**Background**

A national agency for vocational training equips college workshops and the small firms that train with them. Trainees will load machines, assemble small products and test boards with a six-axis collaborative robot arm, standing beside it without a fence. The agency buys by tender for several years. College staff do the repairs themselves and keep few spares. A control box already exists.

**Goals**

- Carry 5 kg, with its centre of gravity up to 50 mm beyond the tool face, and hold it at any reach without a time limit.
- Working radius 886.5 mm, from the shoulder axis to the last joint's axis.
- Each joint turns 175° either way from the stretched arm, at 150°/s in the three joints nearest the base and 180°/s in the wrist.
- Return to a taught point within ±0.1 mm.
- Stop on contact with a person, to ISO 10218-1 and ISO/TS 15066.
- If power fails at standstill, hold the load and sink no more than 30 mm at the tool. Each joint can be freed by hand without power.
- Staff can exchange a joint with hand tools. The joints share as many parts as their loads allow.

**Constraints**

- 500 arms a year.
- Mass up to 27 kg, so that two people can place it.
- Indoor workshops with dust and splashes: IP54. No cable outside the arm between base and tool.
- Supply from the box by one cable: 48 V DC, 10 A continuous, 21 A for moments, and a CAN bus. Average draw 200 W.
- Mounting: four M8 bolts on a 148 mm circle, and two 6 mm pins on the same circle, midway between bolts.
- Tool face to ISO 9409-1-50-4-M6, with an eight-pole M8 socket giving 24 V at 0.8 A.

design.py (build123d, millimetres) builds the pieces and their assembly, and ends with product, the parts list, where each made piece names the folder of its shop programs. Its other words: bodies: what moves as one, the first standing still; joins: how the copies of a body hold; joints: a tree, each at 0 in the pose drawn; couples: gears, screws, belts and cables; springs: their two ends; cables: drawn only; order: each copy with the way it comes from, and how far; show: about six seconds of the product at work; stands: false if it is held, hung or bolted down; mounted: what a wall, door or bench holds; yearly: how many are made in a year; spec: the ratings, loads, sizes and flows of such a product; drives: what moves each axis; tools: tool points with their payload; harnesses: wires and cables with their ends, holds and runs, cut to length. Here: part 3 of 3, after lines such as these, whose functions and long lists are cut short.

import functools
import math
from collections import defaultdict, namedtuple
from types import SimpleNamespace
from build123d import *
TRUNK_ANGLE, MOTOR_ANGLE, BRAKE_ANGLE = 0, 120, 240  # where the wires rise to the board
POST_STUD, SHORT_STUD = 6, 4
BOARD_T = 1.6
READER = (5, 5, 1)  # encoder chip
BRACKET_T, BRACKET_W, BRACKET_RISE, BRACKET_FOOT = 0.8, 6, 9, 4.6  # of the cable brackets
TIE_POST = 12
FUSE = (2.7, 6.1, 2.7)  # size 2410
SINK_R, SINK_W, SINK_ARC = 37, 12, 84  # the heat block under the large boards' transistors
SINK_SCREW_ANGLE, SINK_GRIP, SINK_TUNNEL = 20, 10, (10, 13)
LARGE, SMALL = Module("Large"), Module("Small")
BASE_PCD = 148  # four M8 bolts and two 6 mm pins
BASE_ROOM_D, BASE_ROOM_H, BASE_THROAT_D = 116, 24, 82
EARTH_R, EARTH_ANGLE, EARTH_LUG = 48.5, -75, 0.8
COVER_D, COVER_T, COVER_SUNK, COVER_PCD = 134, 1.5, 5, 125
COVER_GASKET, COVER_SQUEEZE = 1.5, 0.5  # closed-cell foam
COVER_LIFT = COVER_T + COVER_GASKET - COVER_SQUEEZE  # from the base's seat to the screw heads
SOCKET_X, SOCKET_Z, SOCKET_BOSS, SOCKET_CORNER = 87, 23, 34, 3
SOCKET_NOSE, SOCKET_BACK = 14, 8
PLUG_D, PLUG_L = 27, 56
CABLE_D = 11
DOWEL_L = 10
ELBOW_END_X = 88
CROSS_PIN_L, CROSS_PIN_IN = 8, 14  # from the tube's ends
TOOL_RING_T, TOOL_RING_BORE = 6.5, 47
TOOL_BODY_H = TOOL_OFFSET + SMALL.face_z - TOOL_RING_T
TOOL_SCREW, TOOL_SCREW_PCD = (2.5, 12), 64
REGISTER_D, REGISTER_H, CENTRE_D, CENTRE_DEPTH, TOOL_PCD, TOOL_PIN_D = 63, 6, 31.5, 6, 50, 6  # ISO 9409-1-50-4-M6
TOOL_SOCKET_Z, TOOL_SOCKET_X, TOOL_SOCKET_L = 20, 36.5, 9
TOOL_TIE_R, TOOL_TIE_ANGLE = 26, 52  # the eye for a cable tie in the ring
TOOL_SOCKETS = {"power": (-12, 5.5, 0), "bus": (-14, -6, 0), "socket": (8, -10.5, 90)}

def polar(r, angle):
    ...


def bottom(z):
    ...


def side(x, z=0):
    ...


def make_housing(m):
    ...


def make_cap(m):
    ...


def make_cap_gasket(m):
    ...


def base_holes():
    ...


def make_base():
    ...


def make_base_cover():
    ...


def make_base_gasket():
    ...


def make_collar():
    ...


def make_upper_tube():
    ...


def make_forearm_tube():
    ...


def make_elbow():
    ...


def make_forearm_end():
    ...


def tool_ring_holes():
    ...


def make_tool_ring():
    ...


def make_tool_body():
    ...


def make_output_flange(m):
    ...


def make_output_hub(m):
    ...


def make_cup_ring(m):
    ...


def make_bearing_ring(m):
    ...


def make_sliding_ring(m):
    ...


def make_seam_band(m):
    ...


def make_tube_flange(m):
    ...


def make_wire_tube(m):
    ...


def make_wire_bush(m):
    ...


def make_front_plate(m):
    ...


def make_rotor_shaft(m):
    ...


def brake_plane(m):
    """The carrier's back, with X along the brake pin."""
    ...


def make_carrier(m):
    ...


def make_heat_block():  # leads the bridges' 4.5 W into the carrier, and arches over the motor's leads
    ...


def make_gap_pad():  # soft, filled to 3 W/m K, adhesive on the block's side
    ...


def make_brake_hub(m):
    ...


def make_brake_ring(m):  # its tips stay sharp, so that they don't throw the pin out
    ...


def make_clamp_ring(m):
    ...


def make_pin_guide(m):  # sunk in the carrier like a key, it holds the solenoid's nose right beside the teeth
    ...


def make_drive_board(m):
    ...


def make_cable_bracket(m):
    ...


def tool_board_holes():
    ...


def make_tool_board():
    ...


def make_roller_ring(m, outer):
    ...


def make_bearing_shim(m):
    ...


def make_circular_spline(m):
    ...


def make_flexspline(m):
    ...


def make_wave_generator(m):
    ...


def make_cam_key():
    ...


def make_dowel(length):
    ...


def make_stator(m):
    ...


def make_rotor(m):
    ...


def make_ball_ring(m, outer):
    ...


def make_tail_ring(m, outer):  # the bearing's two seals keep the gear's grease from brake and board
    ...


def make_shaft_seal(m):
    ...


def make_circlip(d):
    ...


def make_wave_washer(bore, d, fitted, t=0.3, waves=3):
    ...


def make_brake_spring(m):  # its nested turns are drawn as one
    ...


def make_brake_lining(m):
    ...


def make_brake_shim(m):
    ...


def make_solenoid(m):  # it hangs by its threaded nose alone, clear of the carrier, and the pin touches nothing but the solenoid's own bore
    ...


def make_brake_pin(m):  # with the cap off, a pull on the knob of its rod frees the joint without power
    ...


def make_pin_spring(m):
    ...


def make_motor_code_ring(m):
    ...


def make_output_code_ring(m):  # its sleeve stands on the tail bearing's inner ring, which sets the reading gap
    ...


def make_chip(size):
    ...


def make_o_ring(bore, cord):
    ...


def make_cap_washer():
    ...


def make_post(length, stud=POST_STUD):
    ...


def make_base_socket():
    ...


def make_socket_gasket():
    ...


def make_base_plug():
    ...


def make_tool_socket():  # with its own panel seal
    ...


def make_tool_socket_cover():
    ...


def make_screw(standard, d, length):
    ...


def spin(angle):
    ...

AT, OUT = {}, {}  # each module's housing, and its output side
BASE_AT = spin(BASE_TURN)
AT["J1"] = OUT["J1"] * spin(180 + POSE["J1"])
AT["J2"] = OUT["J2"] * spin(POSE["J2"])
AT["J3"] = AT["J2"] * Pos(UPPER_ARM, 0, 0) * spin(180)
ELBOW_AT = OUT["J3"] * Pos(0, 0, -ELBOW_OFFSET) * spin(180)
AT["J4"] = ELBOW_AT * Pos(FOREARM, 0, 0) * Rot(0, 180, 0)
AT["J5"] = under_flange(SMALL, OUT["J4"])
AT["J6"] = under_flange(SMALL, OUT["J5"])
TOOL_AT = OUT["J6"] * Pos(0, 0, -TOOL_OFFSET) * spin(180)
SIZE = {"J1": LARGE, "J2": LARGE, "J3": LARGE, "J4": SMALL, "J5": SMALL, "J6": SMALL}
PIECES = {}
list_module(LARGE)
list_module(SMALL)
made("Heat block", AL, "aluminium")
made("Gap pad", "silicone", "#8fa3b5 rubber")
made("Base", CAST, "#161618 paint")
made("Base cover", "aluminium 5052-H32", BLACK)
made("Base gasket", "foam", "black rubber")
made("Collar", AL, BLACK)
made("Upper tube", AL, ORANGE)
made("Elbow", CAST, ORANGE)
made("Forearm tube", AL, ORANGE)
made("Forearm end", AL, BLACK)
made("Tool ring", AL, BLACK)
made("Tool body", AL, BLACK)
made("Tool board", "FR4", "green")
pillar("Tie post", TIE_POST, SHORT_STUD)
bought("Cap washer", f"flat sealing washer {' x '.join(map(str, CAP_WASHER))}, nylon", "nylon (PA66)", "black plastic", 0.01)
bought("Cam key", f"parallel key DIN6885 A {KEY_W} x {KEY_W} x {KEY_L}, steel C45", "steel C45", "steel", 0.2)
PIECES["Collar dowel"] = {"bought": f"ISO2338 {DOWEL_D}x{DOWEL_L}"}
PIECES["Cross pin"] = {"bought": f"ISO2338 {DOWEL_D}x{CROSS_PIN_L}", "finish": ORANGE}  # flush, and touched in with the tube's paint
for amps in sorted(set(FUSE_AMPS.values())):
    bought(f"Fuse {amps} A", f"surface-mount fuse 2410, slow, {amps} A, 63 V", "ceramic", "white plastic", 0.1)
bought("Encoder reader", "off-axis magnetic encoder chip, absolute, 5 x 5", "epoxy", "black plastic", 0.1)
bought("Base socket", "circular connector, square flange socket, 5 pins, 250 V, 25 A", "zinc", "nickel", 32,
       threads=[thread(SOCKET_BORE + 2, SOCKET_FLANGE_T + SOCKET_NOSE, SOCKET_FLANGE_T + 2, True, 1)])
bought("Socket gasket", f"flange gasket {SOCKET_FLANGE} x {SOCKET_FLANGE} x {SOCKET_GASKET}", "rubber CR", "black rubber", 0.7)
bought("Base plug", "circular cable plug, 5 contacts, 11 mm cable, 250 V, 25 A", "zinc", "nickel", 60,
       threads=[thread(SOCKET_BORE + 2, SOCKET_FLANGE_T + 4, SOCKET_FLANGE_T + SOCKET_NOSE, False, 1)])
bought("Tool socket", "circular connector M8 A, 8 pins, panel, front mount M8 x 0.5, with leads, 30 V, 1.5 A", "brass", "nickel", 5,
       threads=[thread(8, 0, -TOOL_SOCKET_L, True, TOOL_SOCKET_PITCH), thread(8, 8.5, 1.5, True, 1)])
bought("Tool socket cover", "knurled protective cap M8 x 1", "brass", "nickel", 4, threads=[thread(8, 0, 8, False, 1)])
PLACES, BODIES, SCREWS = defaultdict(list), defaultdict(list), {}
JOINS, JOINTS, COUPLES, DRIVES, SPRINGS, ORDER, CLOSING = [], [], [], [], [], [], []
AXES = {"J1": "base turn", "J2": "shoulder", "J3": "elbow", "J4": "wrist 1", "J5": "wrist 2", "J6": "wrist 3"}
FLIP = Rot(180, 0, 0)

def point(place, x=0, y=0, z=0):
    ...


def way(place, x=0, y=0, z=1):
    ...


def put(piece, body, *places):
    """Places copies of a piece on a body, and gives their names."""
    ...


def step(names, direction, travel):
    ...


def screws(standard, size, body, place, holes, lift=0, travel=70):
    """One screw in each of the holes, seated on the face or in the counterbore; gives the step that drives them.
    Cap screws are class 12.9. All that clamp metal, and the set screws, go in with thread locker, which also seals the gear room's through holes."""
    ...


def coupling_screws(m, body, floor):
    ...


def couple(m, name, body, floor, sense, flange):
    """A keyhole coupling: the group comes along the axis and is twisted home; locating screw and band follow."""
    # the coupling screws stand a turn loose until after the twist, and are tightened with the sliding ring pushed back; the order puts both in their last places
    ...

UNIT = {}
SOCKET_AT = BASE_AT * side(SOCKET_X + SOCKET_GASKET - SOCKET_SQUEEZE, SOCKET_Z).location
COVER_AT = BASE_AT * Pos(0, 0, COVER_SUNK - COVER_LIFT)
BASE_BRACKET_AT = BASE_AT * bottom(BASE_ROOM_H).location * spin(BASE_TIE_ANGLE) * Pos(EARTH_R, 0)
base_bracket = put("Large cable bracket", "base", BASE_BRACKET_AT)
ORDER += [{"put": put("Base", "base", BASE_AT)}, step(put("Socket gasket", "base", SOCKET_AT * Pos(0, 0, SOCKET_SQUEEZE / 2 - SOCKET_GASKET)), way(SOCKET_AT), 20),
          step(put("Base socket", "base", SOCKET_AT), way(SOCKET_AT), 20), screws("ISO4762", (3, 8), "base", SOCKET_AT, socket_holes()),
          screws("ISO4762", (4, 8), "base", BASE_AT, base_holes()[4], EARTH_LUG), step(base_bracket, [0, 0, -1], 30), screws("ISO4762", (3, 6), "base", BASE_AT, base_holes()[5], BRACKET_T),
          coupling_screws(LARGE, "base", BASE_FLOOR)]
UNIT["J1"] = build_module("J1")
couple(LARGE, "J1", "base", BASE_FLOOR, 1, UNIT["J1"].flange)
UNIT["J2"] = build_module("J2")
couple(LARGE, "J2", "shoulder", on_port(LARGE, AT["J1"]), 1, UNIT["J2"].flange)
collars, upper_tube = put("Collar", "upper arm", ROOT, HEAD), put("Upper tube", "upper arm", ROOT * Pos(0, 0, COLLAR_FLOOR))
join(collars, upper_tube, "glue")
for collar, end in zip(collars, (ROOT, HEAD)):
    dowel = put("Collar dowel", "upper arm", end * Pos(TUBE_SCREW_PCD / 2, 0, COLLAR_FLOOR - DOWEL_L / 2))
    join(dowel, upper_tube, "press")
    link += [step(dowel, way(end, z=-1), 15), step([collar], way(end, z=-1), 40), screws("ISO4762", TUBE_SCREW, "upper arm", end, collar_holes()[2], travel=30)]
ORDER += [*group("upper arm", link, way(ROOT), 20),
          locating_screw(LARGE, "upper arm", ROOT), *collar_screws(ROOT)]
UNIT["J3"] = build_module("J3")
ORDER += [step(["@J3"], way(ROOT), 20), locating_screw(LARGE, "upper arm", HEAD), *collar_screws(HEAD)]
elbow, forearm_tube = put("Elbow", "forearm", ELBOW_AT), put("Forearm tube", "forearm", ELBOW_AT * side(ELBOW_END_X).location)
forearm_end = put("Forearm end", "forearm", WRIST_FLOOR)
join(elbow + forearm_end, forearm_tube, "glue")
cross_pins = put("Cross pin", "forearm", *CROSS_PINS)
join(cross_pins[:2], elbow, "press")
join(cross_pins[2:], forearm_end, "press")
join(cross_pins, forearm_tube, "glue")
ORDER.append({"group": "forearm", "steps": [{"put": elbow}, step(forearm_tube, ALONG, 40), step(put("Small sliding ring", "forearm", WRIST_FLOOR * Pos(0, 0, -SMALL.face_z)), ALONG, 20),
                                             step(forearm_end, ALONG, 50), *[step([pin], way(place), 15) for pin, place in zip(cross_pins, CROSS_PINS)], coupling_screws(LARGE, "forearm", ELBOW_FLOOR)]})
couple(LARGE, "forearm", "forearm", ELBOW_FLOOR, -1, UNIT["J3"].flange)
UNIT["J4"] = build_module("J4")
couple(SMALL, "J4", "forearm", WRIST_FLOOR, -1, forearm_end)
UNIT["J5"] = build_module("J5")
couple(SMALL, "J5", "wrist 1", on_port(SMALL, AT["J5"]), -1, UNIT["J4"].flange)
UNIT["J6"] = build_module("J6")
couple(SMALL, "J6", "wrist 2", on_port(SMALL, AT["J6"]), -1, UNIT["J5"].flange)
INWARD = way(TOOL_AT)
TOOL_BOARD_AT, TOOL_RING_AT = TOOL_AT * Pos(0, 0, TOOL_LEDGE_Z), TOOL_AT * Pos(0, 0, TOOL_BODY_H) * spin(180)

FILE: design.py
TOOL_SOCKET_AT, TOOL_FLOOR = TOOL_AT * side(TOOL_SOCKET_X, TOOL_SOCKET_Z).location, TOOL_RING_AT * Pos(0, 0, TOOL_RING_T)
ORDER.append({"group": "tool end", "steps": [
    {"put": put("Tool body", "tool end", TOOL_AT)}, step(put("Tool board", "tool end", TOOL_BOARD_AT), INWARD, 30), screws("ISO4762", (2.5, 6), "tool end", TOOL_BOARD_AT, tool_board_holes()[0]),
    step(put("Tool socket", "tool end", TOOL_SOCKET_AT), way(TOOL_SOCKET_AT), 20), step(put("Tool socket cover", "tool end", TOOL_SOCKET_AT * Pos(0, 0, 1.5)), way(TOOL_SOCKET_AT), 20),
    step(put("Tool ring", "tool end", TOOL_RING_AT), INWARD, 20), screws("ISO7046", TOOL_SCREW, "tool end", TOOL_RING_AT, tool_ring_holes()[1]), coupling_screws(SMALL, "tool end", TOOL_FLOOR)]})
couple(SMALL, "tool end", "tool end", TOOL_FLOOR, -1, UNIT["J6"].flange)

# covers last
ORDER += [*CLOSING, step(put("Base gasket", "base", BASE_AT * Pos(0, 0, COVER_SUNK - COVER_GASKET + COVER_SQUEEZE / 2)), [0, 0, -1], 20),
          step(put("Base cover", "base", COVER_AT), [0, 0, -1], 20), screws("ISO7380", (3, 8), "base", BASE_AT, base_holes()[2], COVER_LIFT, 20),
          step(put("Base plug", "base", SOCKET_AT), way(SOCKET_AT), 30)]


# ================================================================ wiring
# Rails: 48 V from the control box, 10 A without end and 21 A while the arm speeds up, through the box's 12 A slow fuse and the base connector,
#   and chained from board to board through a slow fuse on each (FUSE_AMPS);
#   each drive board steps it down to 12 V, 0.6 A (gate drivers), and that to 3.3 V, 0.1 A (processor, bus, encoders);
#   the tool board makes 24 V, 0.8 A, current limited, for the tool socket, and its own 3.3 V. Mains and braking resistor stay in the box, whose earth ends on the base.
# Each motor: three leads to the terminal of its own board's half bridges. Each brake solenoid: two leads to the socket of that board's brake switch,
#   which chops the 48 V and regulates the current over a shunt: pull_amps for 40 ms, then hold_amps, which gives 1.5 times the rated holding force,
#   at a duty of 14 % cold and 18 % with the coil at 100 C. A coil that takes less stops the arm.
# Encoders: their readers are soldered to the two sides of the board. The motor's positions the joint; the output's tells at power-up which of its turns the motor is in.
#   Orders and readings run on the CAN pair, which the tool board ends.
# Stop: the button on the pendant drops two relays in the box, which part the arm's line from the supply and lay the braking resistor across it.
#   Under 35 V each board's 12 V converter shuts itself off, whatever the processor does and however the motors feed back: bridges and brake switch open, and the springs set the brake pins.
TOOL_LEADS = {"GND": "white", "+24V": "brown", "IO1": "green", "IO2": "yellow", "IO0": "grey", "AI1": "pink", "IO3": "blue", "AI0": "red"}
HEAVY, MEDIUM, LIGHT, FINE = "AWG16 PTFE flex", "AWG18 PTFE flex", "AWG20 PTFE flex", "AWG24 silicone flex"
BUNDLE = {HEAVY: 4, MEDIUM: 3.4, LIGHT: 2.9, FINE: 2.9}  # two power wires and the bus pair, across
CUT = {"Large motor": 47, "Small motor": 33, "Large brake": 36, "Small brake": 31, "Tool socket": 26, "Earth": 90,  # free lengths
       "Base": 210, "Shoulder": 220, "Upper arm": 412, "Forearm": 575, "Wrist 1": 165, "Wrist 2": 165, "Tool": 218,  # from tie to tie
       "base": (56, 60), "Large tube": (23, 36), "Large port": (26, 37), "Small tube": (17, 25), "Small port": (19, 29), "forearm": (17, 29), "rim": (23, 32), "tool": (31, 45)}  # power and bus tails
HARNESSES = []
Side = namedtuple("Side", "kind power bus hold route leads", defaults=([[], []],))


def socket_ref(sockets, name):
    return f"J{list(sockets).index(name) + 1}"


def on_board(j, socket):
    return {"board": UNIT[j].board, "ref": socket_ref(SIZE[j].sockets, socket)}


def on_tool_board(socket):
    return {"board": "Tool board-1", "ref": socket_ref(TOOL_SOCKETS, socket)}


def wire_end(copy, by, place, pitch):
    return {"on": copy, "by": by, "at": point(place), "out": way(place), "row": way(place, 0, 1, 0), "pitch": pitch}


def solder_cups(up, aside, pitch):
    return wire_end("Base socket-1", "solder", SOCKET_AT * Pos(up, aside, -SOCKET_BACK) * FLIP, pitch)


def tie(m, bracket, place, lift, skew=0):
    return {"tie": bracket, "at": point(place, m.tie_x, 0, BRACKET_RISE + lift), "along": way(place, *polar(1, skew), 0)}


def base_side(size):
    return Side("base", solder_cups(-3, 0, 6), solder_cups(4, 3, 3), tie(LARGE, base_bracket[0], BASE_BRACKET_AT, -BUNDLE[size] / 2), [])


def tube_side(j, size):
    """From the board over the cable bracket, down the wire tube, where the joint twists it, and out at the output flange."""
    m = SIZE[j]
    return Side(f"{m.name} tube", {**on_board(j, "tube power"), "out": way(AT[j], 0, 1, 0)}, on_board(j, "tube bus"), tie(m, *UNIT[j].bracket, BRACKET_T + BUNDLE[size] / 2, -25),
                [point(AT[j], z=m.tube_end - 4), point(AT[j], z=m.face_z + 4)])


def port_side(j, size, pigtail=True):
    """From the board through its notch, down the jacket, and out at the side port. A module's own pigtail is tied to the post before the board goes on;
    wires that are threaded in later, and that no joint moves, are set in a bead of hot-melt inside the rim."""
    m = SIZE[j]
    r = (m.room_d + m.sleeve_d) / 4
    ends, route = (on_board(j, "port power"), on_board(j, "port bus")), [point(AT[j], r, 0, m.seat_z - 4), point(AT[j], m.floor_x - 2)]
    if not pigtail:
        return Side("rim", *ends, {"by": "glue", "on": UNIT[j].housing, "at": point(AT[j], (m.room_d - BUNDLE[size]) / 2 - 0.3, 0, m.board_z - 2), "along": way(AT[j])}, route)
    hold = {"tie": UNIT[j].tie_post, "after": UNIT[j].tie_post, "at": point(AT[j], m.tie_post_r + 3.3 + BUNDLE[size] / 2, 0, m.carrier_back + TIE_POST - 4), "along": way(AT[j])}
    return Side("forearm" if j == "J4" else f"{m.name} port", *ends, hold, route, [[point(AT[j], r, y, m.board_z - 3)] for y in (-3, 3)])


def tool_side():
    """A tie in the ring's bore takes the twist off the plugs. A turn of slack lets the tool end hang off its flange while it is plugged."""
    at = point(TOOL_AT, *polar((TOOL_RING_BORE - BUNDLE[FINE]) / 2 - 0.4, TOOL_TIE_ANGLE), TOOL_BODY_H)
    turn = [point(TOOL_AT, *polar(r, angle), z) for r, angle, z in ((19, 120, 27), (18, 180, 27), (16, 250, 26), (9, 320, 27))]
    return Side("tool", on_tool_board("power"), on_tool_board("bus"), {"tie": "Tool ring-1", "at": at, "along": way(TOOL_AT, *polar(1, TOOL_TIE_ANGLE + 90), 0)}, turn)


def hop(name, after, first, last, size, amps, between=(), **cover):
    """Two power wires and the bus pair from one board to the next. They are fine-stranded and lie loose in the wire tubes, so that each twists by itself:
    1200 degrees a metre in a large joint and 1610 in a small one, where the thickest bear 1710 and 2540."""
    # the bus pair is twisted all the way, and drawn so only where it runs alone
    ends, holds, runs = {}, {}, [{"via": ["hold a", CUT[name], *first.route, *between, *last.route[::-1], "hold b"], **cover}]
    for k, s in (("a", first), ("b", last)):
        ends.update({f"power {k}": s.power, f"bus {k}": s.bus})
        holds[f"hold {k}"] = s.hold
        power, bus = CUT[s.kind]
        runs += [[f"power {k}", power, *s.leads[0], f"hold {k}"], {"via": [f"bus {k}", bus, *s.leads[1], f"hold {k}"], "cover": "twisted"}]
    plus = ">".join(dict.fromkeys("CHAIN" if "tube" in s.kind else "+48V" for s in (first, last)))
    wires = [[plus, "power a.1", "power b.1", f"{size} red", amps], ["GND", "power a.2", "power b.2", f"{size} black", amps],
             ["CANH", "bus a.1", "bus b.1", "AWG26 flex white", 0.05], ["CANL", "bus a.2", "bus b.2", "AWG26 flex blue", 0.05]]
    HARNESSES.append({"name": name, "after": after, "ends": ends, "holds": holds, "runs": runs, "wires": wires})


def leads(name, after, first, last, length, route, wires):
    """One plain run; wires: net, size and colour, amps."""
    HARNESSES.append({"name": name, "after": after, "ends": {"a": first, "b": last}, "runs": [["a", length, *route, "b"]],
                      "wires": [[net, f"a.{k}", f"b.{k}", kind, amps] for k, (net, kind, amps) in enumerate(wires, 1)]})


def wire_module(j):
    m, unit = SIZE[j], UNIT[j]
    size, amps = ("AWG16", 8.5) if m is LARGE else ("AWG22", 2)  # at rated torque; 13 and 5 A at the peak
    at = AT[j] * spin(MOTOR_ANGLE)
    tunnel = [point(at, SINK_R + SINK_W / 2 + 2, 0, m.carrier_back + SINK_TUNNEL[1] - 3)] if m is LARGE else []
    leads(f"{j} motor", unit.last, wire_end(unit.stator, "lead", at * Pos(m.lead_r, 0, m.winding_back), 2.2), on_board(j, "motor"), CUT[f"{m.name} motor"],
          [point(at, m.lead_r + 2, 0, m.carrier_back), *tunnel, point(at, m.board_d / 2 - 7, 0, m.board_z)], [(net, f"{size} PTFE {colour}", amps) for net, colour in zip("UVW", ("yellow", "green", "blue"))])
    lid = AT[j] * brake_plane(m).location * side(m.coil_end, m.pin_h + m.coil_d / 2 - 2).location
    leads(f"{j} brake", unit.last, wire_end(unit.solenoid, "lead", lid, 1.5), on_board(j, "brake"), CUT[f"{m.name} brake"], [point(AT[j], *polar(m.brake_slot_r + 2, BRAKE_ANGLE), m.board_z + BOARD_T)],
          [(net, f"AWG26 PTFE {colour}", m.hold_amps) for net, colour in (("+48V", "red"), ("BRAKE", "black"))])


for joint in UNIT:
    wire_module(joint)

hop("Base", "@J1", base_side(HEAVY), tube_side("J1", HEAVY), HEAVY, 10)
hop("Shoulder", "@J2", port_side("J1", HEAVY), tube_side("J2", HEAVY), HEAVY, 9)
hop("Upper arm", "@J3", port_side("J2", HEAVY), port_side("J3", HEAVY, pigtail=False), HEAVY, 8, cover="twisted")
hop("Forearm", "@J4", tube_side("J3", MEDIUM), port_side("J4", MEDIUM), MEDIUM, 5, [point(ELBOW_AT, 15, 0, 12), point(ELBOW_AT, ELBOW_END_X)])
hop("Wrist 1", "@J5", tube_side("J4", LIGHT), port_side("J5", LIGHT), LIGHT, 3.5)
hop("Wrist 2", "@J6", tube_side("J5", LIGHT), port_side("J6", LIGHT), LIGHT, 2.5)
hop("Tool", "@J6", tube_side("J6", FINE), tool_side(), FINE, 0.5)

leads("Tool socket", "Tool socket-1", wire_end("Tool socket-1", "lead", TOOL_SOCKET_AT * Pos(0, 0, -TOOL_SOCKET_L) * FLIP, 0.8), {**on_tool_board("socket"), "fitted_in_place": True},
      CUT["Tool socket"], [], [(net, f"AWG28 PTFE {colour}", 0.8 if k < 2 else 0.1) for k, (net, colour) in enumerate(TOOL_LEADS.items())])

EARTH_AT = BASE_AT * bottom(BASE_ROOM_H).location * spin(EARTH_ANGLE) * Pos(EARTH_R, 0)
leads("Earth", "Base socket-1", solder_cups(3, -4.5, 3), {"on": "Base-1", "by": "ring M4", "at": point(EARTH_AT), "out": way(EARTH_AT, -1, 0, 0), "row": way(EARTH_AT)},
      CUT["Earth"], [point(BASE_AT, 35, 8, SOCKET_Z + 2)], [("PE", "1.5 mm2 flex green-yellow", 0)])

FLOOR_WAY = [(235, 35, 60), (220, 135, 130), (130, 180, 175), (55, 115, 275), (117, 0, 275), (55, -80, 210), (-72, -150, 255), (-60, -275, 285)]
ARM_CABLE = {"d": CABLE_D, "finish": "black rubber",
             "through": [["base", point(SOCKET_AT, z=PLUG_L), way(SOCKET_AT)]] + [["base", point(BASE_AT, x, y, CABLE_D / 2), way(BASE_AT, *polar(1, heading), 0)] for x, y, heading in FLOOR_WAY]}


def copies(name, piece):
    return [place * piece for place in PLACES[name]]


def move(seconds, *angles):
    return {"move": dict(zip(AXES.values(), angles)), "seconds": seconds}


if __name__ == "__main__":
    assembly = Compound(children=[
        *copies("Large housing", make_housing(LARGE)),  # Large housing
        *copies("Large cap", make_cap(LARGE)),  # Large cap
        *copies("Large cap gasket", make_cap_gasket(LARGE)),  # Large cap gasket
        *copies("Large output flange", make_output_flange(LARGE)),  # Large output flange
        *copies("Large output hub", make_output_hub(LARGE)),  # Large output hub
        *copies("Large cup ring", make_cup_ring(LARGE)),  # Large cup ring
        *copies("Large bearing ring", make_bearing_ring(LARGE)),  # Large bearing ring
        *copies("Large sliding ring", make_sliding_ring(LARGE)),  # Large sliding ring
        *copies("Large seam band", make_seam_band(LARGE)),  # Large seam band
        *copies("Large tube flange", make_tube_flange(LARGE)),  # Large tube flange
        *copies("Large wire tube", make_wire_tube(LARGE)),  # Large wire tube
        *copies("Large wire bush", make_wire_bush(LARGE)),  # Large wire bush
        *copies("Large front plate", make_front_plate(LARGE)),  # Large front plate
        *copies("Large rotor shaft", make_rotor_shaft(LARGE)),  # Large rotor shaft
        *copies("Large carrier", make_carrier(LARGE)),  # Large carrier
        *copies("Large brake hub", make_brake_hub(LARGE)),  # Large brake hub
        *copies("Large brake ring", make_brake_ring(LARGE)),  # Large brake ring
        *copies("Large clamp ring", make_clamp_ring(LARGE)),  # Large clamp ring
        *copies("Large pin guide", make_pin_guide(LARGE)),  # Large pin guide
        *copies("Large cable bracket", make_cable_bracket(LARGE)),  # Large cable bracket

        *copies("Large drive board", make_drive_board(LARGE)),  # Large drive board
        *copies("Large circular spline", make_circular_spline(LARGE)),  # Large circular spline
        *copies("Large flexspline", make_flexspline(LARGE)),  # Large flexspline
        *copies("Large wave generator", make_wave_generator(LARGE)),  # Large wave generator
        *copies("Large output bearing outer ring", make_roller_ring(LARGE, outer=True)),  # Large output bearing outer ring
        *copies("Large output bearing inner ring", make_roller_ring(LARGE, outer=False)),  # Large output bearing inner ring
        *copies("Large bearing shim", make_bearing_shim(LARGE)),  # Large bearing shim
        *copies("Large stator", make_stator(LARGE)),  # Large stator
        *copies("Large rotor", make_rotor(LARGE)),  # Large rotor
        *copies("Large rotor bearing inner ring", make_ball_ring(LARGE, outer=False)),  # Large rotor bearing inner ring
        *copies("Large rotor bearing outer ring", make_ball_ring(LARGE, outer=True)),  # Large rotor bearing outer ring
        *copies("Large tail bearing inner ring", make_tail_ring(LARGE, outer=False)),  # Large tail bearing inner ring
        *copies("Large tail bearing outer ring", make_tail_ring(LARGE, outer=True)),  # Large tail bearing outer ring
        *copies("Large tube seal", make_o_ring(LARGE.tube_d, LARGE.seal_cord)),  # Large tube seal
        *copies("Large shaft seal", make_shaft_seal(LARGE)),  # Large shaft seal
        *copies("Large cam circlip", make_circlip(LARGE.shaft_end_d)),  # Large cam circlip
        *copies("Large brake circlip", make_circlip(LARGE.brake_nose_d)),  # Large brake circlip
        *copies("Large bearing wave washer", make_wave_washer(LARGE.ball_d - 4.4, LARGE.ball_d - 0.4, LARGE.wave_h)),  # Large bearing wave washer
        *copies("Large brake spring", make_brake_spring(LARGE)),  # Large brake spring
        *copies("Large brake lining", make_brake_lining(LARGE)),  # Large brake lining
        *copies("Large brake shim", make_brake_shim(LARGE)),  # Large brake shim
        *copies("Large brake solenoid", make_solenoid(LARGE)),  # Large brake solenoid
        *copies("Large brake pin", make_brake_pin(LARGE)),  # Large brake pin
        *copies("Large brake pin spring", make_pin_spring(LARGE)),  # Large brake pin spring
        *copies("Large motor encoder ring", make_motor_code_ring(LARGE)),  # Large motor encoder ring
        *copies("Large output encoder ring", make_output_code_ring(LARGE)),  # Large output encoder ring
        *copies("Large board spacer", make_post(LARGE.spacer)),  # Large board spacer
        *copies("Large cap post", make_post(LARGE.post, LARGE.post_stud)),  # Large cap post
        *copies("Small housing", make_housing(SMALL)),  # Small housing
        *copies("Small cap", make_cap(SMALL)),  # Small cap
        *copies("Small cap gasket", make_cap_gasket(SMALL)),  # Small cap gasket
        *copies("Small output flange", make_output_flange(SMALL)),  # Small output flange
        *copies("Small output hub", make_output_hub(SMALL)),  # Small output hub
        *copies("Small cup ring", make_cup_ring(SMALL)),  # Small cup ring
        *copies("Small bearing ring", make_bearing_ring(SMALL)),  # Small bearing ring
        *copies("Small sliding ring", make_sliding_ring(SMALL)),  # Small sliding ring
        *copies("Small seam band", make_seam_band(SMALL)),  # Small seam band
        *copies("Small tube flange", make_tube_flange(SMALL)),  # Small tube flange
        *copies("Small wire tube", make_wire_tube(SMALL)),  # Small wire tube
        *copies("Small wire bush", make_wire_bush(SMALL)),  # Small wire bush
        *copies("Small front plate", make_front_plate(SMALL)),  # Small front plate
        *copies("Small rotor shaft", make_rotor_shaft(SMALL)),  # Small rotor shaft
        *copies("Small carrier", make_carrier(SMALL)),  # Small carrier
        *copies("Small brake hub", make_brake_hub(SMALL)),  # Small brake hub
        *copies("Small brake ring", make_brake_ring(SMALL)),  # Small brake ring
        *copies("Small clamp ring", make_clamp_ring(SMALL)),  # Small clamp ring
        *copies("Small pin guide", make_pin_guide(SMALL)),  # Small pin guide
        *copies("Small cable bracket", make_cable_bracket(SMALL)),  # Small cable bracket
        *copies("Small drive board", make_drive_board(SMALL)),  # Small drive board
        *copies("Small circular spline", make_circular_spline(SMALL)),  # Small circular spline
        *copies("Small flexspline", make_flexspline(SMALL)),  # Small flexspline
        *copies("Small wave generator", make_wave_generator(SMALL)),  # Small wave generator
        *copies("Small output bearing outer ring", make_roller_ring(SMALL, outer=True)),  # Small output bearing outer ring
        *copies("Small output bearing inner ring", make_roller_ring(SMALL, outer=False)),  # Small output bearing inner ring
        *copies("Small bearing shim", make_bearing_shim(SMALL)),  # Small bearing shim
        *copies("Small stator", make_stator(SMALL)),  # Small stator
        *copies("Small rotor", make_rotor(SMALL)),  # Small rotor
        *copies("Small rotor bearing inner ring", make_ball_ring(SMALL, outer=False)),  # Small rotor bearing inner ring
        *copies("Small rotor bearing outer ring", make_ball_ring(SMALL, outer=True)),  # Small rotor bearing outer ring
        *copies("Small tail bearing inner ring", make_tail_ring(SMALL, outer=False)),  # Small tail bearing inner ring
        *copies("Small tail bearing outer ring", make_tail_ring(SMALL, outer=True)),  # Small tail bearing outer ring
        *copies("Small tube seal", make_o_ring(SMALL.tube_d, SMALL.seal_cord)),  # Small tube seal
        *copies("Small shaft seal", make_shaft_seal(SMALL)),  # Small shaft seal
        *copies("Small cam circlip", make_circlip(SMALL.shaft_end_d)),  # Small cam circlip
        *copies("Small brake circlip", make_circlip(SMALL.brake_nose_d)),  # Small brake circlip
        *copies("Small bearing wave washer", make_wave_washer(SMALL.ball_d - 4.4, SMALL.ball_d - 0.4, SMALL.wave_h)),  # Small bearing wave washer
        *copies("Small brake spring", make_brake_spring(SMALL)),  # Small brake spring
        *copies("Small brake lining", make_brake_lining(SMALL)),  # Small brake lining
        *copies("Small brake shim", make_brake_shim(SMALL)),  # Small brake shim
        *copies("Small brake solenoid", make_solenoid(SMALL)),  # Small brake solenoid
        *copies("Small brake pin", make_brake_pin(SMALL)),  # Small brake pin
        *copies("Small brake pin spring", make_pin_spring(SMALL)),  # Small brake pin spring
        *copies("Small motor encoder ring", make_motor_code_ring(SMALL)),  # Small motor encoder ring
        *copies("Small output encoder ring", make_output_code_ring(SMALL)),  # Small output encoder ring
        *copies("Small board spacer", make_post(SMALL.spacer)),  # Small board spacer
        *copies("Small cap post", make_post(SMALL.post, SMALL.post_stud)),  # Small cap post
        *copies("Heat block", make_heat_block()),  # Heat block
        *copies("Gap pad", make_gap_pad()),  # Gap pad
        *copies("Base", make_base()),  # Base
        *copies("Base cover", make_base_cover()),  # Base cover
        *copies("Base gasket", make_base_gasket()),  # Base gasket
        *copies("Collar", make_collar()),  # Collar
        *copies("Upper tube", make_upper_tube()),  # Upper tube
        *copies("Elbow", make_elbow()),  # Elbow
        *copies("Forearm tube", make_forearm_tube()),  # Forearm tube
        *copies("Forearm end", make_forearm_end()),  # Forearm end
        *copies("Tool ring", make_tool_ring()),  # Tool ring
        *copies("Tool body", make_tool_body()),  # Tool body
        *copies("Tool board", make_tool_board()),  # Tool board
        *copies("Tie post", make_post(TIE_POST, SHORT_STUD)),  # Tie post
        *copies("Cap washer", make_cap_washer()),  # Cap washer
        *copies("Cam key", make_cam_key()),  # Cam key
        *copies("Collar dowel", make_dowel(DOWEL_L)),  # Collar dowel
        *copies("Cross pin", make_dowel(CROSS_PIN_L)),  # Cross pin
        *copies("Fuse 2 A", make_chip(FUSE)),  # Fuse 2 A
        *copies("Fuse 5 A", make_chip(FUSE)),  # Fuse 5 A
        *copies("Fuse 7 A", make_chip(FUSE)),  # Fuse 7 A
        *copies("Fuse 12 A", make_chip(FUSE)),  # Fuse 12 A
        *copies("Encoder reader", make_chip(READER)),  # Encoder reader
        *copies("Base socket", make_base_socket()),  # Base socket
        *copies("Socket gasket", make_socket_gasket()),  # Socket gasket
        *copies("Base plug", make_base_plug()),  # Base plug
        *copies("Tool socket", make_tool_socket()),  # Tool socket
        *copies("Tool socket cover", make_tool_socket_cover()),  # Tool socket cover
        *copies("Cap screw M3x8", make_screw("ISO4762", 3, 8)),  # Cap screw M3x8
        *copies("Cap screw M4x8", make_screw("ISO4762", 4, 8)),  # Cap screw M4x8
        *copies("Cap screw M3x6", make_screw("ISO4762", 3, 6)),  # Cap screw M3x6
        *copies("Coupling screw M5x16", make_screw("ISO10644", 5, 16)),  # Coupling screw M5x16
        *copies("Set screw M3x6", make_screw("ISO4026", 3, 6)),  # Set screw M3x6
        *copies("Cap screw M4x20", make_screw("ISO4762", 4, 20)),  # Cap screw M4x20
        *copies("Button screw M4x10", make_screw("ISO7380", 4, 10)),  # Button screw M4x10
        *copies("Cap screw M6x20", make_screw("ISO4762", 6, 20)),  # Cap screw M6x20
        *copies("Cap screw M4x12", make_screw("ISO4762", 4, 12)),  # Cap screw M4x12
        *copies("Set screw M3x3", make_screw("ISO4026", 3, 3)),  # Set screw M3x3
        *copies("Cap screw M5x20", make_screw("ISO4762", 5, 20)),  # Cap screw M5x20
        *copies("Set screw M2.5x4", make_screw("ISO4026", 2.5, 4)),  # Set screw M2.5x4
        *copies("Cap screw M2x8", make_screw("ISO4762", 2, 8)),  # Cap screw M2x8
        *copies("Cap screw M3x10", make_screw("ISO4762", 3, 10)),  # Cap screw M3x10
        *copies("Cap screw M3x14", make_screw("ISO4762", 3, 14)),  # Cap screw M3x14
        *copies("Cap screw M2.5x8", make_screw("ISO4762", 2.5, 8)),  # Cap screw M2.5x8
        *copies("Cap screw M3x16", make_screw("ISO4762", 3, 16)),  # Cap screw M3x16
        *copies("Pan screw M2x6", make_screw("ISO7045", 2, 6)),  # Pan screw M2x6
        *copies("Pan screw M3x6", make_screw("ISO7045", 3, 6)),  # Pan screw M3x6
        *copies("Pan screw M3x8", make_screw("ISO7045", 3, 8)),  # Pan screw M3x8
        *copies("Coupling screw M3x12", make_screw("ISO10644", 3, 12)),  # Coupling screw M3x12
        *copies("Cap screw M2.5x5", make_screw("ISO4762", 2.5, 5)),  # Cap screw M2.5x5
        *copies("Cap screw M2.5x6", make_screw("ISO4762", 2.5, 6)),  # Cap screw M2.5x6
        *copies("Countersunk screw M2.5x12", make_screw("ISO7046", 2.5, 12)),  # Countersunk screw M2.5x12
        *copies("Button screw M3x8", make_screw("ISO7380", 3, 8)),  # Button screw M3x8
    ])

product = {
    "name": "Six-axis collaborative robot arm, 5 kg",
    "yearly": 500,
    "pieces": PIECES,
    "bodies": dict(BODIES),
    "joins": JOINS,
    "joints": JOINTS,
    "couples": COUPLES,
    "springs": SPRINGS,
    "drives": DRIVES,
    "tools": [{"on": "Tool body-1", "at": point(TOOL_AT), "payload_kg": 5}],
    "harnesses": HARNESSES,
    "cables": [ARM_CABLE],
    "order": ORDER,
    "show": [move(1.2, -60, 20, 75, 65, -10, 0), move(0.6, -60, 32, 78, 84, -10, 0), move(0.6, -60, 10, 55, 39, -10, 0),
             move(1.6, 120, 10, 55, 39, -10, -180), move(0.7, 120, 38, 62, 74, -10, -180), move(0.9, 80, 0, 25, 0, -90, -90), move(1, 0, 0, 0, 0, 0, 0),
             {"move": {f"{j} brake pin": m.stroke for j, m in SIZE.items()}, "seconds": 0.2}],
    "stands": False,
    "mounted": ["Base-1"],  # by the user's four M8 bolts and two pins
    "spec": {"grams": 24000, "volts": 48, "watts": 200, "ip": 54, "mates": [["Tool body-1", f"PCD {TOOL_PCD}"], ["Base-1", f"PCD {BASE_PCD}"]],
             "loads": [{"on": "Tool body-1", "newtons": 50, "way": [0, 0, -1], "at": point(TOOL_AT)}]},
}
